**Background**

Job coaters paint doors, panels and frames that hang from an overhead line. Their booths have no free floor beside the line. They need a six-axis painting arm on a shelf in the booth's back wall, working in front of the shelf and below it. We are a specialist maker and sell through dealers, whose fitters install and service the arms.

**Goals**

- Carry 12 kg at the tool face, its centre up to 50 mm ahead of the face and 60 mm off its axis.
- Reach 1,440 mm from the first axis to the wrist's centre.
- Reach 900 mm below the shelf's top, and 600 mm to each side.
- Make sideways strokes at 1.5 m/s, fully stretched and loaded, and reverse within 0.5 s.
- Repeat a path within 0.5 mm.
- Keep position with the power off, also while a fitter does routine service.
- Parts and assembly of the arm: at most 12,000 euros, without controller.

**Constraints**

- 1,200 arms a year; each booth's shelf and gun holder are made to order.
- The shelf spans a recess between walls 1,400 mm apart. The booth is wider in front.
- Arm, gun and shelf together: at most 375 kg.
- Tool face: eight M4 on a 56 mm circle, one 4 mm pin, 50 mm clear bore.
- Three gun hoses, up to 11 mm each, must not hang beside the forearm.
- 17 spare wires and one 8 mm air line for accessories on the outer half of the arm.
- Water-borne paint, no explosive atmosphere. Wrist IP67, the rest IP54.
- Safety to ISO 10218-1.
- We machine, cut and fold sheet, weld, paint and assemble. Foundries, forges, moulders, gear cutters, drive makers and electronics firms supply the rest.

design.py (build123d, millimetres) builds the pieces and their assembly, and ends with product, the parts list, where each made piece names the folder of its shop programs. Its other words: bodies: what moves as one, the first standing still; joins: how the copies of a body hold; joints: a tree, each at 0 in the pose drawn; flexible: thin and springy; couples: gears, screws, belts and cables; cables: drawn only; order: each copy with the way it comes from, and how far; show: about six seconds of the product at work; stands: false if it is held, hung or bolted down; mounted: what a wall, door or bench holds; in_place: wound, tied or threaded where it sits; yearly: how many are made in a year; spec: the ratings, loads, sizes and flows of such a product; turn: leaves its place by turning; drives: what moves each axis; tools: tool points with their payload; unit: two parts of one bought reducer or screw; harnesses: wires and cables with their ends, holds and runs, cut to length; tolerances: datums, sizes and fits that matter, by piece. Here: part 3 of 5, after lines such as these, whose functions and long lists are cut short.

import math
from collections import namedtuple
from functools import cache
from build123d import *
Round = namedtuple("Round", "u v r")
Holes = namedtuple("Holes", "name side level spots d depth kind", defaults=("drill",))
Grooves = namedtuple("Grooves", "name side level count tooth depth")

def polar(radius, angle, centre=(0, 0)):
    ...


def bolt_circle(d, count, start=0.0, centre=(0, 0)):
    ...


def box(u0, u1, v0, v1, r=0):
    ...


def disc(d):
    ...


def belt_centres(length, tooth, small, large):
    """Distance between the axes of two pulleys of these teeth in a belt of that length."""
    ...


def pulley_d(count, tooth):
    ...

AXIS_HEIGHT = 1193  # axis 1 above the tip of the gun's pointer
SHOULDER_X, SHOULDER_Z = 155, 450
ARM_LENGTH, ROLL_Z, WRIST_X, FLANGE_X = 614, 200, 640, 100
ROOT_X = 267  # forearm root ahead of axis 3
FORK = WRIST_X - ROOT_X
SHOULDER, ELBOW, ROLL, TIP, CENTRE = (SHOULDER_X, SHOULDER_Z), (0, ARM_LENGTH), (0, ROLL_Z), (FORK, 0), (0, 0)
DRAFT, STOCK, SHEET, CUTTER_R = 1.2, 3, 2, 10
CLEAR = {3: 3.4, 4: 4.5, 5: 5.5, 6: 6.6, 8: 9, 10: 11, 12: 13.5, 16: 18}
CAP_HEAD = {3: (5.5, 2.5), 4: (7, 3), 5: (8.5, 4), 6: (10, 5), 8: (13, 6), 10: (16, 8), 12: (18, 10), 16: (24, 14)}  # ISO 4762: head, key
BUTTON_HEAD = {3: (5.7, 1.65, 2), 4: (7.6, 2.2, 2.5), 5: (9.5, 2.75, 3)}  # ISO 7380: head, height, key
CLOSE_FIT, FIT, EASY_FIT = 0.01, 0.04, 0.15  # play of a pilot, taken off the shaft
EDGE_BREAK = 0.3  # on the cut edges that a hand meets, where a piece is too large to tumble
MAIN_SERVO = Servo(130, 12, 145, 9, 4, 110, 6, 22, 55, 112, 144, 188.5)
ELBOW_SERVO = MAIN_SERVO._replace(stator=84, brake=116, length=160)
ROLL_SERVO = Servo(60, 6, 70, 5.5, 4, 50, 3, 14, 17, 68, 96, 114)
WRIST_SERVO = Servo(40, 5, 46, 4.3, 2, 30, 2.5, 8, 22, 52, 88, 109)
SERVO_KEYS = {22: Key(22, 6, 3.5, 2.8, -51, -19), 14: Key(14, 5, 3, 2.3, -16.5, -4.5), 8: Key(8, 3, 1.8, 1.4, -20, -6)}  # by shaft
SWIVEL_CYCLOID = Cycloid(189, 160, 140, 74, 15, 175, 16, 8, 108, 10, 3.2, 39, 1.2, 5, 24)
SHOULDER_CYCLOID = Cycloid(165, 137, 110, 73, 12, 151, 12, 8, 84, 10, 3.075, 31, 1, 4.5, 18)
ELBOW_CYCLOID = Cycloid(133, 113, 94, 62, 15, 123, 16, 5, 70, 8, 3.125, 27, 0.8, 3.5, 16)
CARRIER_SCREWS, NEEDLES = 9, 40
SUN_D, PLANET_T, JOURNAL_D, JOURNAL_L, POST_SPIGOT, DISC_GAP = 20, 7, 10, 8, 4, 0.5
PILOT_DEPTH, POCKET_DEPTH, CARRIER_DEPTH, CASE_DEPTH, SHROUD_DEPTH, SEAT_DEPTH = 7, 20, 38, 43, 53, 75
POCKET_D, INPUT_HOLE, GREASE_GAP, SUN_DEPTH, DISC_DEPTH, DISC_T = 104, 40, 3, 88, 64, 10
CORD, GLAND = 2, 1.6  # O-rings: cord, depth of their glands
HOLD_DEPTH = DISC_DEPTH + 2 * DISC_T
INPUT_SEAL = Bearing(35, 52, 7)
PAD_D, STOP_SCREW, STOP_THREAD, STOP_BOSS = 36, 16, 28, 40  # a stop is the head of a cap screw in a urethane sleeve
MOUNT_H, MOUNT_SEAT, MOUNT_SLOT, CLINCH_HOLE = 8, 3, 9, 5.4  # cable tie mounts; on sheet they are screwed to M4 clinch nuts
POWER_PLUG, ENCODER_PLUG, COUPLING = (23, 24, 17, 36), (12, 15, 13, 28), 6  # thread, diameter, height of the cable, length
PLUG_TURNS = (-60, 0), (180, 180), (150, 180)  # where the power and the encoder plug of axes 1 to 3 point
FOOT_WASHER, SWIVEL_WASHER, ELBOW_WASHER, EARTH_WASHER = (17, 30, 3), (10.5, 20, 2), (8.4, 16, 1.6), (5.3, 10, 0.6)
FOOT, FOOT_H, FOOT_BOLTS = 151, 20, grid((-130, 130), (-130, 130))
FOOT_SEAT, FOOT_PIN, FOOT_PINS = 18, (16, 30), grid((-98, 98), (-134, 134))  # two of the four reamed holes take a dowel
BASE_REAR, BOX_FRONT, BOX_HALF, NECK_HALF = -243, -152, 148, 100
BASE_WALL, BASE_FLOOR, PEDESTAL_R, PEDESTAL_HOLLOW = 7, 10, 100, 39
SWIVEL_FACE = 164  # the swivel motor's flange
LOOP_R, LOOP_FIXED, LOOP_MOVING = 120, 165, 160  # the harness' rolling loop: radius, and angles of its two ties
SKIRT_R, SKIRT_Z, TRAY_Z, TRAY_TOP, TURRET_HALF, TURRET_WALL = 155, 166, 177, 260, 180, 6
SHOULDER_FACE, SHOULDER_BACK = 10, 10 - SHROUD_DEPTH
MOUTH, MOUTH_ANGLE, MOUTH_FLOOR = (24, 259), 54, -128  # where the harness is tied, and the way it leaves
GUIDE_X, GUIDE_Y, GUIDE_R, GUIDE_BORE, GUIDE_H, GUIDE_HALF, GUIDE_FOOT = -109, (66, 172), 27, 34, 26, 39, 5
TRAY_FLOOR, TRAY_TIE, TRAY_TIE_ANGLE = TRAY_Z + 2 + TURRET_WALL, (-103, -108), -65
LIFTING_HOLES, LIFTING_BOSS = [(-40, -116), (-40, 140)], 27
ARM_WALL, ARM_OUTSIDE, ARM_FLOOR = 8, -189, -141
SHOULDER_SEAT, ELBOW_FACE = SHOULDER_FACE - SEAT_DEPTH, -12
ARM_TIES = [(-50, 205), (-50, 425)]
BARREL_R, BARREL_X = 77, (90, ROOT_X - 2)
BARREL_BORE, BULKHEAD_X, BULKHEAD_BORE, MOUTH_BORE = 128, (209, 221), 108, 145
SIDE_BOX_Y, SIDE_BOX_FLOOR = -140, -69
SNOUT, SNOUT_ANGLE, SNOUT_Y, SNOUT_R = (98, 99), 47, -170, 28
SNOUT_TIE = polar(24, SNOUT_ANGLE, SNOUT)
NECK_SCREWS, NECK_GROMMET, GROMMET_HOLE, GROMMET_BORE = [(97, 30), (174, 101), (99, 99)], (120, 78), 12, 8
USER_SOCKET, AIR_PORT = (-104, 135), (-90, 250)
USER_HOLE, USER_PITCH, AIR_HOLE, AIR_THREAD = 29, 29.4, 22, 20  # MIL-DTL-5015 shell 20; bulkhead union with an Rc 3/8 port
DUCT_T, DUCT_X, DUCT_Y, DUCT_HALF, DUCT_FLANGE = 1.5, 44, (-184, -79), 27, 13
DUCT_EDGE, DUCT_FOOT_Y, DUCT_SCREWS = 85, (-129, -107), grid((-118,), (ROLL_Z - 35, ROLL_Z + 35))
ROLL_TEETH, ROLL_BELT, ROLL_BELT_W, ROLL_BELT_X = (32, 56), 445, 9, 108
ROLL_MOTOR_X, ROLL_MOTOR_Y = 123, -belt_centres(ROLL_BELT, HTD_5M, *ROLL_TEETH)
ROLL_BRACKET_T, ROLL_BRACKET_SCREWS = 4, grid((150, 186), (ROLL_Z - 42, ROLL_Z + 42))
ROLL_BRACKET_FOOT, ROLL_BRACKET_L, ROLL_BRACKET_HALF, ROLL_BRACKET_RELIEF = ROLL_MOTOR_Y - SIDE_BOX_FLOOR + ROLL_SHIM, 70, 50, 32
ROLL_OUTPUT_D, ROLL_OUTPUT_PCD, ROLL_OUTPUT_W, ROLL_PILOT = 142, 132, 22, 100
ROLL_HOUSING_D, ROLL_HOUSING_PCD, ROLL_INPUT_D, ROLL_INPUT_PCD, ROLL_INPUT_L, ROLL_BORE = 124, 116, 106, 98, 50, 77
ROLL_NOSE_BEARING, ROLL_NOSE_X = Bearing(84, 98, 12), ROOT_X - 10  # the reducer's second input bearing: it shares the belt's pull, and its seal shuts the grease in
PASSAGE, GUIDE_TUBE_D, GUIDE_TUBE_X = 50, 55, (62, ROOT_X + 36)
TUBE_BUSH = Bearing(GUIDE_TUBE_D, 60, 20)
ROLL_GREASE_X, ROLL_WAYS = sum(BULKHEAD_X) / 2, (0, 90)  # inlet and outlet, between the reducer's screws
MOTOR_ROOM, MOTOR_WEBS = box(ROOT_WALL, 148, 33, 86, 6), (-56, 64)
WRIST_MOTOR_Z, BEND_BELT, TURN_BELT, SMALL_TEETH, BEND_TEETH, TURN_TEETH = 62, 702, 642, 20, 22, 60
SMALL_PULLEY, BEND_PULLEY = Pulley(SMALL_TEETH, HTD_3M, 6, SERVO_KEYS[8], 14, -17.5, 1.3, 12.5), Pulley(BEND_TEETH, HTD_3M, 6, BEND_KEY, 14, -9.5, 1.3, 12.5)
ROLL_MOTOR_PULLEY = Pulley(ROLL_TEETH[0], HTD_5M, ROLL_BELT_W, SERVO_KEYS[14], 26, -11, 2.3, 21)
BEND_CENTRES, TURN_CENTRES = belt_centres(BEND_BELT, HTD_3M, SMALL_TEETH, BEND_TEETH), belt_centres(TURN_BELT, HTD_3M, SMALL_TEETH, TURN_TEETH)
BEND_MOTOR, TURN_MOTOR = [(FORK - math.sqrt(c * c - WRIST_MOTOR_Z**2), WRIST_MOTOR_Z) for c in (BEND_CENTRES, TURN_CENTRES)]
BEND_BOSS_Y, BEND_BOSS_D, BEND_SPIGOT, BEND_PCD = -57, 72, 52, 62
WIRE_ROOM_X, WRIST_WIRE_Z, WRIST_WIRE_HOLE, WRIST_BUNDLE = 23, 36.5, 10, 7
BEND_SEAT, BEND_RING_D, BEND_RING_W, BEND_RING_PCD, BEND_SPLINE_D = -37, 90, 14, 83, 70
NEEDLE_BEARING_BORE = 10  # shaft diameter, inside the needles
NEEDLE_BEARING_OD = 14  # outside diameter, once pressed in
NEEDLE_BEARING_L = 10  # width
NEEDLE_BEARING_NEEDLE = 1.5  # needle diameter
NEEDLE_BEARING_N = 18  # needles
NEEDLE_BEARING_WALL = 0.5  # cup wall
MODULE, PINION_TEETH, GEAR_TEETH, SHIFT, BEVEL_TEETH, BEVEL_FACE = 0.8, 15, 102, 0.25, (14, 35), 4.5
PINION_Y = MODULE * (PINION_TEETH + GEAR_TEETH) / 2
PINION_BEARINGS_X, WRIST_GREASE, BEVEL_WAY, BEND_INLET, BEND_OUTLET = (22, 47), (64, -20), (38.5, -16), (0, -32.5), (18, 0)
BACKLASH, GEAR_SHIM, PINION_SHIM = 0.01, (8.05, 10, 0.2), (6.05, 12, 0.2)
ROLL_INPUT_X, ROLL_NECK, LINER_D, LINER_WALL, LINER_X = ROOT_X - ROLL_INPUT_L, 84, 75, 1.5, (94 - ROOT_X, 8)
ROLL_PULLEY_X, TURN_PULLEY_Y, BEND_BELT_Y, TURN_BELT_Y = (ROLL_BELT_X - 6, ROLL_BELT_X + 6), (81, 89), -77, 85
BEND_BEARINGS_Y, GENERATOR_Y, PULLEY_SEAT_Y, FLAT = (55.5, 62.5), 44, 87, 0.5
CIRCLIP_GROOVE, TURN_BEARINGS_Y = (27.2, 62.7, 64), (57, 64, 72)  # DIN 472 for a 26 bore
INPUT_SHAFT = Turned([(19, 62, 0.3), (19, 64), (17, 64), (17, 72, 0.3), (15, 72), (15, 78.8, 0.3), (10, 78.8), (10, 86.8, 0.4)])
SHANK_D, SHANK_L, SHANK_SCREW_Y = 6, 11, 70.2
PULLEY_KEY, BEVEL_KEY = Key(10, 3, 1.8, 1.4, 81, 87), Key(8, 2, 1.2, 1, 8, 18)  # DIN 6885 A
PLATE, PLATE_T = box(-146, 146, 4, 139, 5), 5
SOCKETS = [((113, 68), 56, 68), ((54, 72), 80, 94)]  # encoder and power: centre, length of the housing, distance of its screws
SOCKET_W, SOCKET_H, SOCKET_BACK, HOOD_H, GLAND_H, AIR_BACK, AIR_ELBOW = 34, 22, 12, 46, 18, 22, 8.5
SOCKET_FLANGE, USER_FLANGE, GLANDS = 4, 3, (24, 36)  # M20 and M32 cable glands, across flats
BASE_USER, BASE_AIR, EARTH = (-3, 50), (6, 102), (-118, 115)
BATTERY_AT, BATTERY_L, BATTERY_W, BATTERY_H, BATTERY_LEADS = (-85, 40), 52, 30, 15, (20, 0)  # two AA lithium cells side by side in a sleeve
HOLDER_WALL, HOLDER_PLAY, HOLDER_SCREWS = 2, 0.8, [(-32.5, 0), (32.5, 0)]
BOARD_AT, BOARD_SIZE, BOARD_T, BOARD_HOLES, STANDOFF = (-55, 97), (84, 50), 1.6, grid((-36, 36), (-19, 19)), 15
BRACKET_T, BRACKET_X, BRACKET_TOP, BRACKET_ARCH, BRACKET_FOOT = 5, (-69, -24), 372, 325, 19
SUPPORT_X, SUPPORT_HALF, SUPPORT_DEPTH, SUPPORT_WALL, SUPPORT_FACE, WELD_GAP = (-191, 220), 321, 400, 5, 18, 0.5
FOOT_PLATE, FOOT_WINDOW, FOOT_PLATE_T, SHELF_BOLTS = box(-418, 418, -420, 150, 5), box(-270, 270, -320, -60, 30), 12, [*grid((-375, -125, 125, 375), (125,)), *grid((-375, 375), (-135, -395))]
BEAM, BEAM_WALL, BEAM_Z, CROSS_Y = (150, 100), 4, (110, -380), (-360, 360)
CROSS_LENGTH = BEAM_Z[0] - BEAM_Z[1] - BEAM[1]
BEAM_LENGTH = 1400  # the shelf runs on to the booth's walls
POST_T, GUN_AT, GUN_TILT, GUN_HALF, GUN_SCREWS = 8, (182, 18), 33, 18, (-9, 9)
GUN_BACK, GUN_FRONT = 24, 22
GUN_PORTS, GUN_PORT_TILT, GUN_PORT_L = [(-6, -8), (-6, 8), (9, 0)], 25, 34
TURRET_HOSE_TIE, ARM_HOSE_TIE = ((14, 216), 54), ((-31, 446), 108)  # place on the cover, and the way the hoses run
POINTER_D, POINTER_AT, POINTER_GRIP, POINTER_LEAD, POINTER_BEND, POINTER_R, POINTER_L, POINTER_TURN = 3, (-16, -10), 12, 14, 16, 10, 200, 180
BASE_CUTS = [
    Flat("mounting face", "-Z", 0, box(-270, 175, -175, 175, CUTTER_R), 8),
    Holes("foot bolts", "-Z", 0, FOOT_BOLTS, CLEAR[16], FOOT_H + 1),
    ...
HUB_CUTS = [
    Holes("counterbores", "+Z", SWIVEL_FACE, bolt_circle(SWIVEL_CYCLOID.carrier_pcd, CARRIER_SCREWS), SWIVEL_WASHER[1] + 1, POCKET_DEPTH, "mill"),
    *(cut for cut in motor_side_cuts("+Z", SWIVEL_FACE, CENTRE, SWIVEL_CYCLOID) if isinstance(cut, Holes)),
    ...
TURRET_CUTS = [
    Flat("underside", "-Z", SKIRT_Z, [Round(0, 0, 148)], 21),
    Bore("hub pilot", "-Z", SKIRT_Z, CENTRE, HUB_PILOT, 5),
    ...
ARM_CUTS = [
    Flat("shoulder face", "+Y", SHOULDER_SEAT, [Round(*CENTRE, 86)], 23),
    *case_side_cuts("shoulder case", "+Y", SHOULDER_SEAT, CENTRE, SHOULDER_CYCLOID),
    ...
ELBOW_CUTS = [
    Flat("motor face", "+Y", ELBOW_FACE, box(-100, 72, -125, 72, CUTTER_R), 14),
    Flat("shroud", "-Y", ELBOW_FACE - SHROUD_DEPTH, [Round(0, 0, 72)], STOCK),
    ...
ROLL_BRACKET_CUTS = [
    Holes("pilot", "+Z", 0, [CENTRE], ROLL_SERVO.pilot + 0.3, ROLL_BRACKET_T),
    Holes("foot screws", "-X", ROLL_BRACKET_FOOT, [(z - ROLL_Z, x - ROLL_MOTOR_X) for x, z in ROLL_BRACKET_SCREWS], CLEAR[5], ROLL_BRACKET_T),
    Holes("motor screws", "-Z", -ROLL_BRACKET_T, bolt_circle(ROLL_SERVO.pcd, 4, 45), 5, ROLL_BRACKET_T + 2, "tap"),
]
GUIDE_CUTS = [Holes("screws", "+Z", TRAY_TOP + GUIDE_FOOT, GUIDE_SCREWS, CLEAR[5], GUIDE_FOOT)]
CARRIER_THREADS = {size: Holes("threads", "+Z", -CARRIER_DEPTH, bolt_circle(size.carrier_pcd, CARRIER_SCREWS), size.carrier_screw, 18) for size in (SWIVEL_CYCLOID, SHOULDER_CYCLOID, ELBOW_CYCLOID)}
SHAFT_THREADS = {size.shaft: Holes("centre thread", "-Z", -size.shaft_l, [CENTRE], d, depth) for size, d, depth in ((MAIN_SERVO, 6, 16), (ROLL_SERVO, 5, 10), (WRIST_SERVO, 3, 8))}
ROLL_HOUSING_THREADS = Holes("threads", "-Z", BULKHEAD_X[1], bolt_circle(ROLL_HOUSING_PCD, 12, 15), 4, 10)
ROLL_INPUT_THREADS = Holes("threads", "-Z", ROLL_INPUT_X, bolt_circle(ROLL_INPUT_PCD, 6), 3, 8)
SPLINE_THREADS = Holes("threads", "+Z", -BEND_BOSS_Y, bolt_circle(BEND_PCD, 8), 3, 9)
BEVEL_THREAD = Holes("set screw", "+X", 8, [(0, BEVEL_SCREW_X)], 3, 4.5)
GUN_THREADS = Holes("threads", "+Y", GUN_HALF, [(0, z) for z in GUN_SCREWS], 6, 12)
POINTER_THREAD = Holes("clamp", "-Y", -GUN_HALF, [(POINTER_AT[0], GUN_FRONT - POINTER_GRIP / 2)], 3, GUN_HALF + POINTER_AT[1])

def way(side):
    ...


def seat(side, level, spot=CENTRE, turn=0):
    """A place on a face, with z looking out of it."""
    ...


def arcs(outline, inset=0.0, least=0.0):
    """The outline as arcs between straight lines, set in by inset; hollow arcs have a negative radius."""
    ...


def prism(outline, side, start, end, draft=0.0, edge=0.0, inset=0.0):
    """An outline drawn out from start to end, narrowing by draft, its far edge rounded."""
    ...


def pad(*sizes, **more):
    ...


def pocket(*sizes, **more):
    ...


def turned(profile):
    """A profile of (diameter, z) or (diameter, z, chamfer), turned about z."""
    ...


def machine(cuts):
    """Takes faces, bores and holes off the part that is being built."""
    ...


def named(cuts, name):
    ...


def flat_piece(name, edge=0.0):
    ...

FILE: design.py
def make_connector_plate():
    return flat_piece("connector")


def make_blank_plate():
    return flat_piece("blank")


def make_battery_cover():
    return flat_piece("battery")


def make_tray_cover():
    return flat_piece("tray")


def make_right_turret_cover():
    return flat_piece("side")


def make_left_turret_cover():
    return flat_piece("left")


def make_arm_cover():
    return flat_piece("arm", EDGE_BREAK)


def make_neck_plate():
    return flat_piece("neck")


def make_motor_mount():
    return flat_piece("mount")


def make_roll_shim():
    return flat_piece("shim")


def make_notch_seal():
    return flat_piece("seal")


def make_snout_collar():
    return flat_piece("snout collar")


def make_mouth_collar():
    return flat_piece("mouth collar")


def make_tube_flange():
    return flat_piece("tube flange")


def make_liner_guide():
    return flat_piece("liner guide")


def make_gun_post():
    return flat_piece("post")


def make_support_face():
    return flat_piece("face")


def make_support_back():
    return flat_piece("back", EDGE_BREAK)


def make_foot_plate():
    return flat_piece("foot", EDGE_BREAK)


def make_shelf_plate():
    return flat_piece("shelf", EDGE_BREAK)


def make_support_rib():
    return flat_piece("rib")


def angle_section(u, v, u_end, v_end, t):
    """A bent angle with its outer corner at u, v, its legs toward +u and +v, and an inner radius of one thickness."""
    return [(u, v, 2 * t), (u_end, v, 0), (u_end, v + t, 0), (u + t, v + t, t), (u + t, v_end, 0), (u, v_end, 0)]


def bracket_arch(bottom):
    """The shipping bracket's web, seen along x, its legs running down to bottom."""
    (_, right), (_, left) = LIFTING_HOLES
    return [(right - BRACKET_FOOT, bottom, 0), (right + BRACKET_FOOT, bottom, 0), (right + BRACKET_FOOT, BRACKET_ARCH, 28), (left - BRACKET_FOOT, BRACKET_ARCH, 28), (left - BRACKET_FOOT, bottom, 0), (left + BRACKET_FOOT, bottom, 0),
            (left + BRACKET_FOOT, 300, 10), (left - BRACKET_FOOT, BRACKET_TOP, 8), (right + BRACKET_FOOT, BRACKET_TOP, 8), (right - BRACKET_FOOT, 292, 10)]


def make_shipping_bracket():
    with BuildPart() as bracket:
        pad(angle_section(BRACKET_X[0], TRAY_TOP, BRACKET_X[1], BRACKET_TOP + 5, BRACKET_T), "Y", -TURRET_HALF, TURRET_HALF)
        add(prism(bracket_arch(TRAY_TOP - 5), "X", BRACKET_X[0] - 5, 0), mode=Mode.INTERSECT)
        machine([Holes("bolts", "+Z", TRAY_TOP + BRACKET_T, LIFTING_HOLES, CLEAR[10], BRACKET_T)])
    return bracket.part


def make_roll_bracket():
    """Drawn in the motor's frame: the motor stands on z = 0, and the foot lies toward -x."""
    t, half = ROLL_BRACKET_T, ROLL_BRACKET_HALF
    with BuildPart() as bracket:
        pad(angle_section(ROLL_BRACKET_FOOT, -t, ROLL_SERVO.frame / 2 + 2, ROLL_BRACKET_L, t), "Y", -half, half)
        pocket(box(ROLL_BRACKET_FOOT - 1, ROLL_BRACKET_FOOT + 2 * t + 0.5, -ROLL_BRACKET_RELIEF, ROLL_BRACKET_RELIEF), "Z", -t, t + 4)
        machine(ROLL_BRACKET_CUTS)
    return bracket.part


def make_wire_duct():
    t, low, high, foot = DUCT_T, ROLL_Z - DUCT_HALF, ROLL_Z + DUCT_HALF, BARREL_X[0]
    lower = [(DUCT_X, low, 2 * t), (foot - t, low, t), (foot - t, low - DUCT_FLANGE, 0), (foot, low - DUCT_FLANGE, 0), (foot, low + t, 2 * t), (DUCT_X + t, low + t, t)]
    with BuildPart() as duct:
        pad([*lower, *((x, 2 * ROLL_Z - z, r) for x, z, r in lower[::-1])], "Y", DUCT_Y[0] + 2 * t + 1, DUCT_Y[1])
        for span in zip(DUCT_Y, DUCT_FOOT_Y):
            pocket(box(DUCT_EDGE, foot + 1, 0, 2 * ROLL_Z), "Y", *span)
        pad(angle_section(DUCT_X, DUCT_Y[0], DUCT_EDGE, DUCT_Y[0] + 10, t), "Z", low + 2 * t + 0.5, high - 2 * t - 0.5)
        machine([Holes("screws", "+X", foot, DUCT_SCREWS, CLEAR[4], t)])
    return duct.part


def make_support_hood():
    t, (top, bottom) = SUPPORT_WALL, SUPPORT_X
    half = [(top, -SUPPORT_HALF, 2 * t), (bottom, -SUPPORT_HALF, 0), (bottom, t - SUPPORT_HALF, 0), (top + t, t - SUPPORT_HALF, t)]
    with BuildPart() as hood:
        pad([*half, *((x, -y, r) for x, y, r in half[::-1])], "Z", -SUPPORT_DEPTH, 0)
        chamfer(hood.faces().filter_by(Plane.XY).edges(), EDGE_BREAK)
    return hood.part


def shelf_tube(length):
    (high, wide) = BEAM
    with BuildPart() as tube:
        with BuildSketch():
            RectangleRounded(high, wide, 2 * BEAM_WALL)
            RectangleRounded(high - 2 * BEAM_WALL, wide - 2 * BEAM_WALL, BEAM_WALL, mode=Mode.SUBTRACT)
        extrude(amount=length / 2, both=True)
        chamfer(tube.faces().filter_by(Plane.XY).edges(), EDGE_BREAK)
    return tube.part


def make_shelf_beam():
    return shelf_tube(BEAM_LENGTH)


def make_cross_member():
    return shelf_tube(CROSS_LENGTH)


def round_tube(d, wall, span):
    with BuildPart() as tube:
        with BuildSketch(Plane.XY.offset(span[0])):
            Circle(d / 2)
            Circle(d / 2 - wall, mode=Mode.SUBTRACT)
        extrude(amount=span[1] - span[0])
    return tube.part


def make_guide_tube():
    return round_tube(GUIDE_TUBE_D, (GUIDE_TUBE_D - PASSAGE) / 2, GUIDE_TUBE_X)


def make_liner():
    return round_tube(LINER_D, LINER_WALL, LINER_X)


def guide_section():
    top = TRAY_TOP + GUIDE_FOOT
    right = [(GUIDE_X + GUIDE_HALF, TRAY_TOP, 0), (GUIDE_X + GUIDE_HALF, top, 1.5), (GUIDE_X + GUIDE_R - 1, top, 2)]
    return [*right, Round(GUIDE_X, TRAY_TOP + GUIDE_H, GUIDE_R - 1.5), *((2 * GUIDE_X - x, z, r) for x, z, r in right[::-1])]


def make_cable_guide():
    with BuildPart() as guide:
        pad(guide_section(), "Y", *GUIDE_Y)
        pocket([Round(GUIDE_X, TRAY_TOP + GUIDE_H, GUIDE_BORE / 2)], "Y", *GUIDE_Y)
        machine(GUIDE_CUTS)
    return guide.part


def make_pointer():
    with BuildPart() as pointer:
        with BuildLine(Plane.XZ):
            Line((0, -POINTER_GRIP), (0, POINTER_LEAD))
            turn = polar(POINTER_R, POINTER_BEND, (-POINTER_R, POINTER_LEAD))
            RadiusArc((0, POINTER_LEAD), turn, -POINTER_R)
            Line(turn, polar(POINTER_L, 90 + POINTER_BEND, turn))
        with BuildSketch(Plane.XY.offset(-POINTER_GRIP)):
            Circle(POINTER_D / 2)
        sweep()
    return pointer.part


def holder_room():
    """The battery's pocket, and the hole for its leads."""
    x, y, top = BATTERY_L / 2 + HOLDER_PLAY, BATTERY_W / 2 + HOLDER_PLAY, BATTERY_H + HOLDER_PLAY / 2
    with BuildPart() as room:
        pad(box(-x, x, -y, y, 1.5), "Z", 0, top, 1, HOLDER_WALL / 2)
        pad([Round(*BATTERY_LEADS, 5)], "Z", top, top + HOLDER_WALL, 1)
    return room.part


def make_battery_holder():
    x, y = (size / 2 + HOLDER_PLAY + HOLDER_WALL for size in (BATTERY_L, BATTERY_W))
    with BuildPart() as holder:
        pad(box(-x, x, -y, y, 3.5), "Z", 0, BATTERY_H + HOLDER_PLAY / 2 + HOLDER_WALL, 1, 1.5 * HOLDER_WALL)
        for u, v in HOLDER_SCREWS:
            pad([Round(u, v, 3.2), Round(u - math.copysign(5, u), v, 1.7)], "Z", 0, 9, 1)
            pocket([Round(u, v, 1.1)], "Z", 0, 9, -0.5)
        add(holder_room(), mode=Mode.SUBTRACT)
    return holder.part


def make_encoder_board():
    with BuildPart() as board:
        with BuildSketch():
            Rectangle(*BOARD_SIZE)
            with Locations(BOARD_HOLES):
                Circle(1.6, mode=Mode.SUBTRACT)
        extrude(amount=BOARD_T)
    return board.part


# ---- Bought: motors. Each stands on its flange face at z = 0, shaft down, sockets toward +x
def revolved(profile):
    with BuildPart() as part:
        add(turned(profile))
    return part.part


def servo_section(size):
    """The square frame with its corners notched for the screws."""
    half, notch = size.frame / 2, size.pcd / 2 / math.sqrt(2) - size.hole - 0.5
    r = size.frame / 26
    return [(p.real, p.imag, r) for k in range(4) for p in (complex(half, notch - r) * 1j**k, complex(notch + 1, notch + 1) * 1j**k, complex(notch - r, half) * 1j**k)]


def servo_sockets(size):
    """Where the power and the encoder socket's mouths lie, with z looking out of them."""
    half = size.frame / 2
    if size.frame > 100:
        return seat("+X", half + 12, (0, size.stator - 20)), seat("+X", half - 10, (0, size.length - 13))
    if size == WRIST_SERVO:  # both lie by the flange, to be plugged before the motor is pushed home
        return seat("+Z", 18, (half + 5, -6)), seat("+Z", 18, (half + 5, 6))
    return seat("+Z", 30, (half + 5, 0)), seat("-Z", size.length - 16, (half + 5, 0))


def servo_stator(size):
    half = size.frame / 2
    with BuildPart() as stator:
        pad(box(-half, half, -half, half), "Z", 0, size.flange)
        add(prism(disc(size.pcd + 2.2 * size.hole), "Z", 0, size.flange), mode=Mode.INTERSECT)
        add(turned([(0, -size.pilot_h), (size.pilot - FIT, -size.pilot_h, 0.5), (size.pilot - FIT, 0), (0, 0)]))
        pad(servo_section(size), "Z", size.flange, size.stator, inset=0.5)
        if size.frame > 100:
            pad(box(-19, 19, size.stator - 39, size.stator - 1, 4), "X", half - 2, half + 12)
            add(servo_sockets(size)[0] * prism(disc(POWER_PLUG[0]), "Z", 0, COUPLING))
        elif size == WRIST_SERVO:
            pad(box(-12, 12, 6, 18, 1.5), "X", half - 2, half + 10)
        else:
            pad(box(-9, 9, 12, 30, 1.5), "X", half - 2, half + 10)
        pocket(disc(0.6 * size.frame), "Z", size.flange + 4, size.stator)
        pocket(disc(size.shaft + 4.1), "Z", -size.pilot_h, size.stator)
        machine([Holes("screws", "+Z", size.flange, bolt_circle(size.pcd, size.holes, 45), size.hole, size.flange)])
    return stator.part


def servo_brake(size):
    with BuildPart() as brake:
        pad(servo_section(size), "Z", size.stator, size.brake)
        pocket(disc(0.7 * size.frame), "Z", size.stator, size.stator + 8.1)
        pocket(disc(size.shaft + 0.1), "Z", size.stator, size.brake)
    return brake.part


def servo_encoder(size):
    half, step = size.frame / 2, (size.brake + size.length) / 2
    with BuildPart() as encoder:
        if size.frame > 100:
            pad([(*p, 8) for p in bolt_circle(100, 8, 22.5)], "Z", size.brake, step - 2, edge=2)
            pad(disc(82), "Z", step - 2, size.length, 3, 4)
            pad(box(-12, 12, size.length - 24, size.length - 2, 3), "X", 30, half - 10)
            add(servo_sockets(size)[1] * prism(disc(ENCODER_PLUG[0]), "Z", 0, COUPLING))
        else:
            pad(servo_section(size), "Z", size.brake, size.length, inset=0.5)
        if size == ROLL_SERVO:
            pad(box(-8, 8, size.length - 16, size.length - 3, 1.5), "X", half - 2, half + 10)
        pocket(disc(0.5 * size.frame), "Z", size.brake, step - 3)
    return encoder.part


def servo_rotor(size):
    """Shaft with its key and centre thread, magnets, brake disc and code disc."""
    d, magnets, front = size.shaft, 0.6 * size.frame - 1, size.flange + 4.1
    with BuildPart() as rotor:
        add(turned([(0, -size.shaft_l), (d, -size.shaft_l, 0.5), (d, -size.pilot_h - 1), (d + 4, -size.pilot_h - 1), (d + 4, front), (d + 8, front), (d + 8, front + 4), (magnets, front + 4), (magnets, size.stator - 6), (d, size.stator - 6),
                    (d, size.stator + 4), (0.65 * size.frame, size.stator + 4), (0.65 * size.frame, size.stator + 8), (d, size.stator + 8), (d, size.brake + 3), (0.4 * size.frame, size.brake + 3), (0.4 * size.frame, size.brake + 4), (0, size.brake + 4)]))
        add(parallel_key(SERVO_KEYS[d]))
        machine([SHAFT_THREADS[d]])
    return rotor.part


def angled_plug(thread, d, high, long):
    """A round right-angle plug on its socket's mouth; the cable leaves toward +x."""
    with BuildPart() as plug:
        add(turned([(0, COUPLING + 0.5), (thread, COUPLING + 0.5), (thread, 0), (d + 4, 0, 0.5), (d + 4, high - d / 2 + 3, 0.5), (d, high - d / 2 + 3), (d, high + d / 2, 3), (0, high + d / 2)]))
        add(seat("+X", 0, (0, high)) * turned([(0, 0), (0.7 * d, 0), (0.7 * d, long - 12), (0.85 * d, long - 12, 0.5), (0.85 * d, long, 2), (0, long)]))
    return plug.part


# ---- Bought: reducers. The cycloidal ones are drawn below their motor's face
def cycloid_case(size):
    end, top, bore = -CARRIER_DEPTH - size.length, size.flange_t - SEAT_DEPTH, size.carrier + 0.1
    with BuildPart() as case:
        add(turned([(bore, end + 4), (size.body - FIT, end + 4, 1), (size.body - FIT, -SEAT_DEPTH - 7.4), (size.body - 2 * GLAND, -SEAT_DEPTH - 7.4), (size.body - 2 * GLAND, -SEAT_DEPTH - 4.6), (size.body - FIT, -SEAT_DEPTH - 4.6), (size.body - FIT, -SEAT_DEPTH),
                    (size.flange, -SEAT_DEPTH, 0.5), (size.flange, top, 0.5), (size.body, top), (size.body, -CASE_DEPTH, 1), (bore, -CASE_DEPTH), *ball_row(bore, -SHROUD_DEPTH, 0.05), *ball_row(bore, end + 10, 0.05)]))
        add([prism([Round(*spot, size.needle / 2)], "Z", -DISC_DEPTH - 0.5, -HOLD_DEPTH + 0.5) for spot in bolt_circle(size.carrier, NEEDLES)])
        machine([Holes("screws", "+Z", top, bolt_circle(size.case_pcd, size.case_screws), CLEAR[size.case_screw], size.flange_t)])
    return case.part


def ball_row(d, z, play=0.0):
    """A row of a reducer's main bearing, as a ridge on diameter d, from the top down."""
    return [(d, z + 4 + play), (d + 8, z), (d, z - 4 - play)]


def crank_spots(size):
    return [polar(size.crank_r, angle) for angle in (180, 0)]


def post_spots(size):
    return [polar(size.crank_r, angle) for angle in (60, 120, 240, 300)]


def cycloid_carrier(size):
    d = size.carrier - FIT
    with BuildPart() as carrier:
        add(turned([(INPUT_HOLE, -CARRIER_DEPTH), (d, -CARRIER_DEPTH, 0.8), *ball_row(d, -SHROUD_DEPTH), (d, -DISC_DEPTH), (INPUT_HOLE, -DISC_DEPTH)]))
        for spot in post_spots(size):
            pad([Round(*spot, size.post / 2)], "Z", -DISC_DEPTH, -HOLD_DEPTH - POST_SPIGOT)
        machine([CARRIER_THREADS[size], Holes("crank seats", "-Z", -DISC_DEPTH, crank_spots(size), JOURNAL_D, JOURNAL_L)])
    return carrier.part


def cycloid_disc(size):
    """A disc with one lobe less than the case has needles."""
    ring, outline = size.carrier / 2, []
    for k in range(8 * (NEEDLES - 1)):
        turn = complex(*polar(1, 45 * k / (NEEDLES - 1)))
        normal = ring * turn - NEEDLES * size.throw * turn**NEEDLES
        spot = ring * turn - size.throw * turn**NEEDLES - (size.needle / 2 + 0.1) * normal / abs(normal)
        outline.append(Vector(spot.real, spot.imag))
    with BuildPart() as part:
        extrude(Face(Wire([Edge.make_spline(outline, periodic=True)])), DISC_T - DISC_GAP, (0, 0, 1))
        machine([Holes("centre", "-Z", 0, [CENTRE], SUN_D + 4, DISC_T), Holes("crank holes", "-Z", 0, crank_spots(size), size.post, DISC_T), Holes("windows", "-Z", 0, post_spots(size), size.post + 3, DISC_T)])
    return part.part


def cycloid_crank(size):
    """A crankshaft with two opposed eccentrics, and its planet gear at the pitch circle."""
    gear = -HOLD_DEPTH - JOURNAL_L - FIT
    with BuildPart() as crank:
        pad(disc(JOURNAL_D - FIT), "Z", JOURNAL_L - DISC_DEPTH - FIT, gear)
        for k, throw in enumerate((size.throw, -size.throw)):
            pad([Round(throw, 0, (size.post - FIT) / 2)], "Z", -DISC_DEPTH - k * DISC_T - FIT, -DISC_DEPTH - (k + 1) * DISC_T + FIT)
        pad(disc(2 * size.crank_r - SUN_D - 0.2), "Z", gear, gear - PLANET_T)
    return crank.part


def hold_flange(size):
    end, d = -CARRIER_DEPTH - size.length, size.carrier - FIT
    with BuildPart() as flange:
        add(turned([(SUN_D + 2, -HOLD_DEPTH), (d, -HOLD_DEPTH), *ball_row(d, end + 10), (d, end, 1), (SUN_D + 2, end)]))
        for spot in crank_spots(size):
            pocket([Round(*spot, size.crank_r - SUN_D / 2 + 0.5)], "Z", end, -HOLD_DEPTH - JOURNAL_L)
        machine([Holes("post seats", "+Z", -HOLD_DEPTH, post_spots(size), size.post, POST_SPIGOT), Holes("crank seats", "+Z", -HOLD_DEPTH, crank_spots(size), JOURNAL_D, JOURNAL_L)])
    return flange.part


def make_input_gear():
    with BuildPart() as gear:
        add(turned([(22.02, -8, 0.5), (INPUT_SEAL.bore, -8, 0.5), (INPUT_SEAL.bore, -62, 2), (SUN_D, -62), (SUN_D, -99, 1), (11, -99), (11, -SUN_DEPTH), (6.6, -SUN_DEPTH), (6.6, -MAIN_SERVO.shaft_l), (22.02, -MAIN_SERVO.shaft_l)]))
        pocket(box(0, 13.8, -3.01, 3.01), "Z", -8, -53)
    return gear.part


def o_ring(middle, z=0.0):
    with BuildPart() as ring:
        with Locations((0, 0, z)):
            Torus(middle / 2, CORD / 2)
    return ring.part


def case_ring(size):
    return o_ring(size.body - GLAND, -SEAT_DEPTH - 6)


def make_roll_reducer_output():
    back, bore = ROOT_X - ROLL_OUTPUT_W, ROLL_HOUSING_D + 0.1
    nose, hub, half = ROLL_NOSE_BEARING.bore + 0.1, ROLL_NOSE_BEARING.outer, ROLL_NOSE_BEARING.width / 2
    with BuildPart() as output:  # the bearing's outer ring and the hat-shaped flexspline
        add(turned([(bore, back), (ROLL_OUTPUT_D, back, 0.5), (ROLL_OUTPUT_D, ROOT_X, 0.5), (ROLL_PILOT - FIT, ROOT_X), (ROLL_PILOT - FIT, ROOT_X + 3, 0.5), (ROLL_BORE, ROOT_X + 3), (ROLL_BORE, ROOT_X - 4), (100.2, ROOT_X - 4), (100.2, back - 8), (102, back - 8), (102, ROOT_X - 4),
                    (bore, ROOT_X - 4), (bore, back + 10), (bore + 1.6, back + 8), (bore, back + 6)]))
        add(turned([(d, ROLL_NOSE_X + z) for d, z in ((nose, -half), (hub, -half), (hub, half), (nose, half), (nose, 2), (nose + 4, 0), (nose, -2))]))
        machine([Holes("screws", "-Z", back, bolt_circle(ROLL_OUTPUT_PCD, 12, 15), CLEAR[4], ROLL_OUTPUT_W)])
    return output.part


def make_roll_reducer_housing():
    back, d, ring = BULKHEAD_X[1], ROLL_HOUSING_D - FIT, ROOT_X - ROLL_OUTPUT_W
    with BuildPart() as housing:
        add(turned([(ROLL_INPUT_D + 0.1, back), (d, back, 0.5), (d, ring + 6), (d + 1.6, ring + 8), (d, ring + 10), (d, ROOT_X - 5), (102.4, ROOT_X - 5), (102.4, back + 14), (ROLL_INPUT_D + 0.1, back + 14), (ROLL_INPUT_D + 0.1, back + 9), (ROLL_INPUT_D + 4.1, back + 7), (ROLL_INPUT_D + 0.1, back + 5)]))
        machine([ROLL_HOUSING_THREADS])
        for angle in ROLL_WAYS:  # grease ways to the mesh
            add(Rot(0, 0, angle) * prism([Round(ROLL_HOUSING_PCD / 2, 0, 2)], "Z", back, back + 16), mode=Mode.SUBTRACT)
            add(Rot(0, 0, angle) * prism([Round(0, back + 14, 1.5)], "X", 50, ROLL_HOUSING_PCD / 2), mode=Mode.SUBTRACT)
    return housing.part


def make_roll_reducer_input():
    back, ridge, nose = ROLL_INPUT_X, BULKHEAD_X[1] + 7, ROLL_NOSE_BEARING.bore
    with BuildPart() as hub:
        add(turned([(ROLL_NECK, back, 0.5), (ROLL_INPUT_D, back, 0.5), (ROLL_INPUT_D, ridge - 2), (ROLL_INPUT_D + 4, ridge), (ROLL_INPUT_D, ridge + 2), (ROLL_INPUT_D, ridge + 6), (90, ridge + 6), (90, ridge + 10), (100, ridge + 10), (100, ridge + 20), (nose, ridge + 20),
                    (nose, ROLL_NOSE_X - 2), (nose + 4, ROLL_NOSE_X), (nose, ROLL_NOSE_X + 2), (nose, ROOT_X - 5), (ROLL_BORE, ROOT_X - 5), (ROLL_BORE, back + 3.5), (ROLL_NECK, back + 3.5)]))
        machine([ROLL_INPUT_THREADS])
    return hub.part


def make_bend_reducer_flexspline():
    low, high, bore = -BEND_SEAT, BEND_RING_W - BEND_SEAT, BEND_SPLINE_D + 0.1
    with BuildPart() as ring:
        add(turned([(50.2, low), (BEND_RING_D - FIT, low, 0.5), (BEND_RING_D - FIT, high, 0.3), (bore, high), (bore, high - 4), (bore + 5, high - 6.5), (bore, high - 9), (bore, low + 1), (51.4, low + 1), (51.4, 53), (50.2, 53)]))
        machine([Holes("screws", "+Z", high, bolt_circle(BEND_RING_PCD, 12, 15), CLEAR[3], BEND_RING_W)])
    return ring.part


def make_bend_reducer_spline():
    ridge = BEND_RING_W - BEND_SEAT - 6.5
    with BuildPart() as spline:
        add(turned([(BEND_SPIGOT, 39), (BEND_SPLINE_D, 39), (BEND_SPLINE_D, ridge - 2.5), (BEND_SPLINE_D + 5, ridge), (BEND_SPLINE_D, ridge + 2.5), (BEND_SPLINE_D, -BEND_BOSS_Y, 0.5), (BEND_SPIGOT, -BEND_BOSS_Y, 0.3)]))
        machine([SPLINE_THREADS])
    return spline.part


def make_bend_wave_generator():
    with BuildPart() as cam:
        add(turned([(8, GENERATOR_Y), (16, GENERATOR_Y), (16, 46), (50, 46, 0.5), (50, 52, 0.5), (16, 52), (16, 53.5), (8, 53.5, 0.4)]))
        pad(box(4.02 - FLAT, 5, -3, 3), "Z", GENERATOR_Y, 52)
    return cam.part


def bevel_teeth(count, mate):
    """A straight bevel gear with its apex at the origin and a tooth on +x, without hub or bore."""
    cone, distance = math.atan2(count, mate), MODULE * math.hypot(count, mate) / 2
    virtual, angle = count / math.cos(cone), math.radians(20)
    flank = []
    for height in (-1.25, -0.4, 0.3, 0.95):
        roll = math.acos(min(virtual * math.cos(angle) / (virtual + 2 * height), 1))
        half = (math.pi / 2 - BACKLASH / MODULE) / virtual + math.tan(angle) - angle - math.tan(roll) + roll
        flank.append((math.tan(cone + math.atan(height * MODULE / distance)), math.degrees(half / math.cos(cone))))
    star = [polar(slope, 360 * k / count + s * a) for k in range(count) for s in (-1, 1) for slope, a in flank[::-s]]

    def on_cone(along, height):
        return 2 * (along * math.sin(cone) + height * math.cos(cone)), along * math.cos(cone) - height * math.sin(cone)

    rim = [on_cone(distance - BEVEL_FACE, -1), on_cone(distance - BEVEL_FACE, 1), on_cone(distance, 1.2), on_cone(distance, -2.6)]
    cone_of_teeth = Solid.make_loft([Wire.make_polygon([(x * z, y * z, z) for x, y in star]) for z in (rim[1][1] - 0.2, rim[3][1] + 0.2)], ruled=True)
    return cone_of_teeth & turned([(0, rim[0][1]), *rim, (0, rim[3][1])])


def make_bevel_gear():
    back = PINION_BEARINGS_X[0] - GEAR_SHIM[2]
    with BuildPart() as gear:
        add(bevel_teeth(*BEVEL_TEETH[::-1]))
        add(turned([(0, 6.5), (16, 6.5), (16, 19, 0.5), (11.6, 19), (11.6, back, 0.2), (0, back)]))
        pocket(disc(8), "Z", 0, 30)
        pocket(box(-BEVEL_KEY.shaft / 2 - BEVEL_KEY.in_hub, 0, -BEVEL_KEY.width / 2, BEVEL_KEY.width / 2), "Z", 0, 30)
        machine([BEVEL_THREAD])
    return gear.part


def make_bevel_pinion():
    back = INPUT_SHAFT.outside[0][1] - PINION_SHIM[2] - PINION_Y
    with BuildPart() as pinion:
        add(Rot(0, 0, 180 / BEVEL_TEETH[0]) * bevel_teeth(*BEVEL_TEETH))
        add(turned([(0, 14), (8, 14), (8, back), (SHANK_D - FIT / 2, back), (SHANK_D - FIT / 2, back + SHANK_L, 0.5), (0, back + SHANK_L)]))
        pocket(box(SHANK_D / 2 - FLAT, 5, -5, 5), "Z", back + 4, back + SHANK_L)
    return pinion.part


# ---- Bought: belts, pulleys, bearings, seals
def belt(length, pulley, mate):
    """A toothed belt round a pulley at the origin and one of mate teeth on +x."""
    tooth, width = pulley.tooth, pulley.width
    first, second = (pulley_d(n, tooth) / 2 for n in (pulley.teeth, mate))
    outline = [Round(0, 0, first), Round(belt_centres(length, tooth, pulley.teeth, mate), 0, second)]
    with BuildPart() as loop:
        pad(outline, "Z", -width / 2, width / 2, inset=-tooth.land - tooth.back)
        pocket(outline, "Z", -width / 2, width / 2, inset=-0.01)
        ends, flank = arcs(outline, -0.05), [(u * tooth.r, h * tooth.depth) for u, h in ((0.35, 0.92), (0.85, 0.55), (1, 0))]
        form = [complex(-u, h) for u, h in flank[::-1]] + [complex(u, h) for u, h in flank]
        faces = []
        for start, end in ((ends[0].end, ends[1].start), (ends[1].end, ends[0].start)):  # the teeth in mesh are left out
            along = (end - start) / abs(end - start)
            for k in range(5, int(abs(end - start) / tooth.pitch) - 4):
                faces.append(Face(Wire.make_polygon([(p.real, p.imag, -width / 2) for p in (start + along * (k * tooth.pitch + t) for t in form)])))
        extrude(faces, width, (0, 0, 1))
    return loop.part


def motor_pulley(size):
    """A flanged, keyed pulley, the middle of its teeth at z = 0. A screw and a sunk washer clamp its hub to the shoulder below."""
    outer, half, key = pulley_d(size.teeth, size.tooth), size.width / 2 + 0.5, size.key
    with BuildPart() as pulley:
        pad(disc(outer), "Z", -half, half)
        machine([Grooves("belt grooves", "+Z", half, size.teeth, size.tooth, 2 * half)])
        pad(disc(outer + 4), "Z", half, half + 1)
        add(turned([(0, -half), (outer + 4, -half), (outer + 4, -half - 1), (size.hub, -half - 1), (size.hub, size.foot, 1.2), (0, size.foot)]))
        pocket(disc(key.shaft), "Z", size.foot, size.seat)
        pocket(disc(size.recess), "Z", size.seat, half + 1)
        pocket(box(0, key.shaft / 2 + key.in_hub, -key.width / 2, key.width / 2), "Z", size.foot, size.seat)
    return pulley.part


def bearing_ring(size, outer):
    """One ring of a bearing that stands on z = 0."""
    room, middle = (size.outer - size.bore) / 2, size.width / 2
    low, high, row = size.bore + 0.6 * room, size.outer - 0.6 * room, size.width / 4
    if outer:
        return revolved([(high, 0), (size.outer, 0, 0.3), (size.outer, size.width, 0.3), (high, size.width), (high, middle + row + 0.03), (high + 0.26 * room, middle + row + 0.03), (high + 0.26 * room, middle - row - 0.03), (high, middle - row - 0.03)])
    top = high + 0.26 * room - 0.06
    return revolved([(size.bore, 0, 0.3), (low, 0), (low, middle - row), (top, middle - row), (top, middle + row), (low, middle + row), (low, size.width), (size.bore, size.width, 0.3)])


def oil_seal(size):
    """A lip seal that stands on z = 0, its open side down."""
    d, room, w = size.bore, size.outer - size.bore, size.width
    return revolved([(d + room * a, w * b) for a, b in ((1, 0.08), (1, 0.92), (0.93, 1), (0.2, 1), (0, 0.35), (0.2, 0.1), (0.36, 0.15), (0.36, 0.7), (0.72, 0.7), (0.72, 0), (0.9, 0))])


def make_tube_bush():
    return washer(TUBE_BUSH.bore + 0.25, TUBE_BUSH.outer, TUBE_BUSH.width)


def make_circlip():
    d, _, top = CIRCLIP_GROOVE
    with BuildPart() as clip:
        add(turned([(22.5, top - 1.2), (d, top - 1.2), (d, top), (22.5, top)]))
        pocket(box(-20, 0, -3, 3), "Z", top - 2, top)
    return clip.part


def parallel_key(size):
    """It lies on +x of its shaft."""
    floor, r = size.shaft / 2 - size.in_shaft, size.width / 2
    with BuildPart() as key:
        pad([Round(0, size.start + r, r), Round(0, size.end - r, r)], "X", floor, floor + size.width)
    return key.part


def make_needle_bearing_cup():
    with BuildPart() as cup:
        Cylinder(NEEDLE_BEARING_OD / 2, NEEDLE_BEARING_L)
        fillet(cup.edges().filter_by(GeomType.CIRCLE), 0.8 * NEEDLE_BEARING_WALL)  # drawn and rolled over
        Cylinder(NEEDLE_BEARING_OD / 2 - NEEDLE_BEARING_WALL, NEEDLE_BEARING_L - 2 * NEEDLE_BEARING_WALL, mode=Mode.SUBTRACT)
        Cylinder(NEEDLE_BEARING_BORE / 2 + 0.2 * NEEDLE_BEARING_NEEDLE, NEEDLE_BEARING_L, mode=Mode.SUBTRACT)  # the lips keep the cage in
    return Pos(0, 0, NEEDLE_BEARING_L / 2) * cup.part


def make_needle_bearing_needles():
    middle, room = (NEEDLE_BEARING_BORE + NEEDLE_BEARING_NEEDLE) / 2, NEEDLE_BEARING_L - 2 * NEEDLE_BEARING_WALL
    with BuildPart() as needles:
        Cylinder(middle + 0.25 * NEEDLE_BEARING_NEEDLE, room - 0.2)  # the cage
        Cylinder(middle - 0.2 * NEEDLE_BEARING_NEEDLE, room, mode=Mode.SUBTRACT)
        with PolarLocations(middle, NEEDLE_BEARING_N):
            Cylinder(NEEDLE_BEARING_NEEDLE / 2 - 0.01, room - 0.4 * NEEDLE_BEARING_NEEDLE - 0.6)
    return Pos(0, 0, NEEDLE_BEARING_L / 2) * needles.part


# ---- Bought: fasteners and fittings
def hexagon(across):
    return [(*p, 0) for p in bolt_circle(across / math.cos(math.pi / 6), 6)]


@cache
def screw(standard, d, length):
    """ISO 4762 and ISO 7380 from the face under the head; ISO 4026 from its top."""
    shank = [(0, -length), (d, -length, 0.12 * d), (d, 0)]
    if standard == "ISO4762":
        (head, key), top = CAP_HEAD[d], d
        profile = [*shank, (head, 0), (head, top, 0.1 * d), (0, top)]
    elif standard == "ISO7380":
        head, top, key = BUTTON_HEAD[d]
        profile = [*shank, (head, 0), (head, 0.2 * top), (0.85 * head, 0.6 * top), (0.5 * head, top), (0, top)]
    else:
        key, top, profile = d / 2, 0, [*shank, (0, 0)]
    with BuildPart() as part:
        add(turned(profile))
        pocket(hexagon(key), "Z", top, top - 0.55 * (top or d))
    return part.part


def washer(bore, outer, thickness):
    return revolved([(bore, 0), (outer, 0), (outer, thickness), (bore, thickness)])


def make_earth_washer():
    """Its teeth bite through the paint."""
    with BuildPart() as part:
        add(washer(*EARTH_WASHER))
        with PolarLocations(EARTH_WASHER[1] / 2, 12):
            Box(2.4, 0.8, 2, mode=Mode.SUBTRACT)
    return part.part


def make_clinch_nut():
    return revolved([(4, -0.9), (CLINCH_HOLE, -0.9), (CLINCH_HOLE, 0), (7.9, 0), (7.9, 2), (4, 2)])


def make_earth_nut():
    with BuildPart() as nut:
        pad(hexagon(8), "Z", 0, 4.7)
        pad(disc(7.5), "Z", 4.7, 6.2, edge=0.6)
        pocket(disc(5), "Z", 0, 6.2)
    return nut.part


def dowel(d, length):
    return revolved([(0, 0), (d, 0, d / 10), (d, length, d / 10), (0, length)])


def make_stop_pad():
    head = CAP_HEAD[STOP_SCREW][0] + FIT
    return revolved([(head, 0, 0.5), (PAD_D, 0), (PAD_D, STOP_SCREW, 1), (head, STOP_SCREW)])


def make_tie_mount():
    with BuildPart() as mount:
        pad(box(-14, 14, -8, 8, 2), "Z", 0, MOUNT_H)
        for x in (-MOUNT_SLOT, MOUNT_SLOT):
            pocket(box(x - 3, x + 3, 2, 4.5), "Y", -8, 8)
        machine([Holes("screw", "+Z", MOUNT_H, [CENTRE], CLEAR[4], MOUNT_H), Holes("head", "+Z", MOUNT_H, [CENTRE], 8, MOUNT_H - MOUNT_SEAT)])
    return mount.part


def make_grease_nipple():
    with BuildPart() as nipple:
        add(turned([(0, -5.5), (6, -5.5, 0.5), (6, 0), (4, 0), (4, 6), (6.5, 7.5), (6.5, 8.5), (3.5, 10.5), (0, 10.5)]))
        pad(hexagon(7), "Z", 0, 3.5)
    return nipple.part


def make_standoff():
    with BuildPart() as standoff:
        pad(hexagon(5.5), "Z", 0, STANDOFF)
        pocket(disc(3), "Z", 0, STANDOFF)
    return standoff.part


def make_grommet():
    return revolved([(GROMMET_BORE, -2), (16, -2, 0.8), (16, 0), (GROMMET_HOLE, 0), (GROMMET_HOLE, SHEET), (16, SHEET), (16, SHEET + 2, 0.8), (GROMMET_BORE, SHEET + 2)])


def make_wire_bush():
    return revolved([(WRIST_BUNDLE, -8), (WRIST_WIRE_HOLE + 0.2, -8, 0.5), (WRIST_WIRE_HOLE + 0.2, 0), (12.5, 0), (12.5, 1.5), (WRIST_BUNDLE, 1.5)])

# ---- Bought: connectors, each on its panel's outer face at z = 0
def panel_socket(long, pitch):
    half = SOCKET_W / 2
    with BuildPart() as socket:
        pad([Round(0, -pitch / 2, 5), (half + 1, -long / 2, 4), (half + 1, long / 2, 4), Round(0, pitch / 2, 5), (-half - 1, long / 2, 4), (-half - 1, -long / 2, 4)], "Z", 0, SOCKET_FLANGE)
        pad(box(-half + 2, half - 2, -long / 2, long / 2, 4), "Z", SOCKET_FLANGE, SOCKET_H)
        pad(box(-12, 12, 3 - long / 2, long / 2 - 3, 2), "Z", 0, -SOCKET_BACK)
        pad([Round(0, SOCKET_H - 8, 3)], "X", -half - 4, half + 4)
        machine([Holes("screws", "+Z", SOCKET_FLANGE, [(0, -pitch / 2), (0, pitch / 2)], CLEAR[3], SOCKET_FLANGE)])
    return socket.part


def hood(long, gland):
    half, top = SOCKET_W / 2, SOCKET_H + HOOD_H
    with BuildPart() as part:
        pad(box(-half, half, -long / 2 - 1, long / 2 + 1, 6), "Z", SOCKET_H, top, 2, 3)
        pad(disc(gland + 5), "Z", top, top - 24, 10)
        pad(hexagon(gland), "Z", top, top + 6)
        pad(disc(gland - 1), "Z", top + 6, top + GLAND_H, edge=4)
    return part.part


def make_user_socket():
    with BuildPart() as socket:
        pad(box(-19, 19, -19, 19, 4), "Z", 0, USER_FLANGE)
        add(turned([(0, -SOCKET_BACK), (28, -SOCKET_BACK), (28, 6), (33, 6, 0.5), (33, 19, 1.5), (0, 19)]))
        machine([Holes("screws", "+Z", USER_FLANGE, bolt_circle(USER_PITCH * math.sqrt(2), 4, 45), CLEAR[3], USER_FLANGE)])
    return socket.part


def make_air_union():
    with BuildPart() as union:
        pad(hexagon(24), "Z", 0, 9)
        pad([Round(0, -AIR_BACK, 5)], "X", 0, -AIR_ELBOW)
        add(turned([(0, -AIR_BACK - 7), (14, -AIR_BACK - 7, 1), (14, -15), (AIR_THREAD, -15, 1), (AIR_THREAD, 0), (16, 0), (16, 12, 1), (0, 12)]))
        pocket(hexagon(8), "Z", 12, 7)
    return union.part


def make_union_nut():
    with BuildPart() as nut:
        pad(hexagon(24), "Z", 0, 4)
        pocket(disc(AIR_THREAD), "Z", 0, 4)
    return nut.part


def make_battery():
    with BuildPart() as battery:
        pad([Round(s * (BATTERY_W - BATTERY_H) / 2, BATTERY_H / 2, BATTERY_H / 2) for s in (-1, 1)], "X", -BATTERY_L / 2, BATTERY_L / 2)
    return battery.part


def make_battery_screw():
    with BuildPart() as part:
        add(turned([(0, -9.5), (2.9, -9.5, 0.8), (2.9, 0), (5.5, 0), (5.5, 2.4, 0.8), (0, 2.4)]))
        for long, wide in ((1.5, 0.35), (0.35, 1.5)):
            pocket(box(-long, long, -wide, wide), "Z", 1, 2.4)
    return part.part


def gun_port(spot):
    return Pos(*spot, -GUN_BACK + 2) * Rot(0, 180 + GUN_PORT_TILT, 0)


def make_spray_gun_body():
    """It sprays along +z; its mounting face looks toward +y."""
    with BuildPart() as gun:
        pad(box(-21, 21, -GUN_HALF, GUN_HALF, 6), "Z", -GUN_BACK, GUN_FRONT, edge=2)
        for side in ("+X", "-X"):  # fan and atomising air knobs
            add(seat(side, 20 * sum(way(side)), (-4, -12)) * turned([(0, 0), (9, 0), (9, 5), (17, 5, 1), (17, 15, 1.5), (0, 15)]))
        machine([GUN_THREADS, POINTER_THREAD, Holes("pointer", "+Z", GUN_FRONT, [POINTER_AT], POINTER_D + 0.1, POINTER_GRIP)])  # the pointer is clamped in for teaching and drawn out for spraying
    return gun.part


def make_spray_gun_nozzle():
    with BuildPart() as nozzle:
        add(turned([(0, GUN_FRONT), (22, GUN_FRONT), (22, GUN_FRONT + 10), (31, GUN_FRONT + 10, 1), (31, GUN_FRONT + 22, 2), (20, GUN_FRONT + 22), (5, GUN_FRONT + 25), (0, GUN_FRONT + 25)]))
        for x in (-10, 10):  # the air cap's horns
            pad(box(x - 3.5, x + 3.5, -5, 5, 2), "Z", GUN_FRONT + 21, GUN_FRONT + 32, 5)
    return nozzle.part


def make_spray_gun_manifold():
    with BuildPart() as manifold:
        pad(box(-19, 19, -16, 16, 6), "Z", -GUN_BACK, -GUN_BACK - 7, edge=2)
        for spot in GUN_PORTS:
            add(gun_port(spot) * turned([(0, 6), (10, 6), (10, 14), (13, 14, 0.5), (13, GUN_PORT_L, 1), (0, GUN_PORT_L)]))
    return manifold.part


# ---- Where the links and the drives stand
WALL = Pos(0, 0, AXIS_HEIGHT) * Rot(0, 0, -90) * Rot(0, 90, 0)
AT_ARM = WALL * Pos(SHOULDER_X, 0, SHOULDER_Z)
AT_ELBOW = AT_ARM * Pos(0, 0, ARM_LENGTH)
AT_FOREARM = AT_ELBOW * Pos(ROOT_X, 0, ROLL_Z)
AT_WRIST = AT_FOREARM * Pos(FORK, 0, 0)
AT_GUN = AT_WRIST * Pos(GUN_AT[0], 0, GUN_AT[1]) * Rot(0, 90 - GUN_TILT, 0)
AXIS_1, AXIS_2, AXIS_3 = STACKS = WALL * seat("+Z", SWIVEL_FACE), WALL * seat("+Y", SHOULDER_FACE, SHOULDER), AT_ELBOW * seat("+Y", ELBOW_FACE)
AXIS_4, AXIS_5, AXIS_6 = AT_ELBOW * seat("+X", 0, ROLL), AT_WRIST * seat("-Y", 0), AT_WRIST * seat("+X", 0)
AT_TRUNNION, AT_PINION = AT_WRIST * seat("+Y", 0), AT_WRIST * seat("+X", 0, (PINION_Y, 0))
SERVOS = MAIN_SERVO, MAIN_SERVO, ELBOW_SERVO, ROLL_SERVO, WRIST_SERVO, WRIST_SERVO
MOTORS = (
    AXIS_1 * Rot(0, 0, 90), AXIS_2 * Rot(0, 0, 180), AXIS_3, AT_ELBOW * seat("+X", ROLL_MOTOR_X, (ROLL_MOTOR_Y, ROLL_Z), 180),
    AT_FOREARM * seat("+Y", MOTOR_WEBS[0], BEND_MOTOR), AT_FOREARM * seat("-Y", MOTOR_WEBS[1], TURN_MOTOR, 180))
POWER_PLUGS, ENCODER_PLUGS = ([motor * servo_sockets(size)[k] * Rot(0, 0, turns[k]) for motor, size, turns in zip(MOTORS, SERVOS, PLUG_TURNS)] for k in (0, 1))
AT_ROLL_PULLEY = MOTORS[3] * seat("-Z", ROLL_BELT_X - ROLL_MOTOR_X)
SMALL_PULLEYS = MOTORS[4] * seat("-Z", BEND_BELT_Y - MOTOR_WEBS[0]), MOTORS[5] * seat("-Z", MOTOR_WEBS[1] - TURN_BELT_Y), AXIS_5 * Pos(0, 0, -BEND_BELT_Y)
BELT_SLOPES = [-math.degrees(math.asin(WRIST_MOTOR_Z / centres)) for centres in (BEND_CENTRES, TURN_CENTRES)]
PANEL_X, SHELF_X = BASE_REAR - PLATE_T, SUPPORT_X[1] + 2 * FOOT_PLATE_T
BEAM_X = SHELF_X + BEAM[0] / 2
PANEL_SOCKETS = [WALL * seat("-X", PANEL_X, centre) for centre, _, _ in SOCKETS]
USER_SOCKETS = WALL * seat("-X", PANEL_X, BASE_USER), AT_ELBOW * seat("-X", BARREL_X[0], USER_SOCKET)
AIR_UNIONS = WALL * seat("-X", PANEL_X, BASE_AIR, -90), AT_ELBOW * seat("-X", BARREL_X[0], AIR_PORT)
AT_BOARD, AT_BATTERY = WALL * seat("+X", BASE_REAR + STANDOFF, BOARD_AT), WALL * seat("+X", PANEL_X, BATTERY_AT)


def cranks(stack, size):
    return [stack * Pos(*spot) for spot in crank_spots(size)]


def discs(stack, size):
    """The two discs of a cycloidal reducer, on opposite throws."""
    return [stack * Rot(0, 0, 180 * k) * Pos(size.throw, 0, DISC_GAP / 2 - DISC_DEPTH - (k + 1) * DISC_T) for k in (0, 1)]


def seats(frame, side, level, spots):
    return [frame * seat(side, level, spot) for spot in spots]


def over(frame, cuts, name, height):
    """The places of the screws that go into a row of holes, their heads this far above its face."""
    cut = named(cuts, name)
    return [at * Pos(0, 0, height) for at in seats(frame, cut.side, cut.level, cut.spots)]


STOP_PADS = [*over(WALL, BASE_CUTS, "pad screw", 0), *over(WALL, TURRET_CUTS, "pad screws", 0), *over(AT_ELBOW, ELBOW_CUTS, "pad screws", 0)]
TIE_MOUNTS = [
    WALL * seat("+Z", BASE_FLOOR, polar(LOOP_R, LOOP_FIXED), LOOP_FIXED - 90), WALL * seat("-Z", SKIRT_Z, polar(LOOP_R, LOOP_MOVING), -LOOP_MOVING - 90), WALL * seat("-Y", MOUTH_FLOOR, MOUTH, MOUTH_ANGLE),
    *(AT_ARM * seat("-Y", ARM_FLOOR, spot, 90) for spot in ARM_TIES), AT_ELBOW * seat("-Y", SIDE_BOX_Y, SNOUT_TIE, SNOUT_ANGLE), WALL * seat("+Z", TRAY_FLOOR, TRAY_TIE, TRAY_TIE_ANGLE),
    WALL * seat("-Y", -TURRET_HALF - SHEET, *TURRET_HOSE_TIE), AT_ARM * seat("-Y", ARM_OUTSIDE - SHEET, *ARM_HOSE_TIE)]
PULLEY_SEATS = [at * Pos(0, 0, size.seat) for at, size in zip((*SMALL_PULLEYS, AT_ROLL_PULLEY), (SMALL_PULLEY, SMALL_PULLEY, BEND_PULLEY, ROLL_MOTOR_PULLEY))]
SHAFT_ENDS = [*PULLEY_SEATS[:3], AXIS_5 * seat("-Z", GENERATOR_Y)]
BOLT_SEATS = seats(WALL, "+Z", FOOT_SEAT, FOOT_BOLTS) + seats(WALL, "-X", SUPPORT_X[1], SHELF_BOLTS)
EARTH_SEATS = [WALL * seat("-X", PANEL_X, EARTH), WALL * seat("+X", BASE_REAR, EARTH), *over(WALL, BASE_CUTS, "earth screw", 0), *over(AT_ARM, ARM_CUTS, "earth screw", 0)]
EARTH_POINTS = [at * Pos(0, 0, EARTH_WASHER[2]) for at in EARTH_SEATS]

# ---- Screws: standard, thread, length, places
CAP, BUTTON, SET = "ISO4762", "ISO7380", "ISO4026"
SCREWS = {
    "Foot bolt": (CAP, 16, 40, [at * Pos(0, 0, FOOT_WASHER[2]) for at in BOLT_SEATS[:4]]),
    "Shelf bolt": (CAP, 16, 25, [at * Pos(0, 0, FOOT_WASHER[2]) for at in BOLT_SEATS[4:]]),
    "Swivel case screw": (CAP, 8, 25, over(WALL, BASE_CUTS, "swivel case screws", SWIVEL_CYCLOID.flange_t)),
    "Shoulder case screw": (CAP, 8, 25, over(AT_ARM, ARM_CUTS, "shoulder case screws", SHOULDER_CYCLOID.flange_t)),
    "Elbow case screw": (CAP, 5, 25, over(AT_ARM, ARM_CUTS, "elbow case screws", ELBOW_CYCLOID.flange_t)),
    "Swivel carrier screw": (CAP, 10, 35, over(WALL, HUB_CUTS, "carrier screws", SWIVEL_WASHER[2])),
    "Shoulder carrier screw": (CAP, 10, 30, over(WALL, TURRET_CUTS, "carrier screws", 0)),
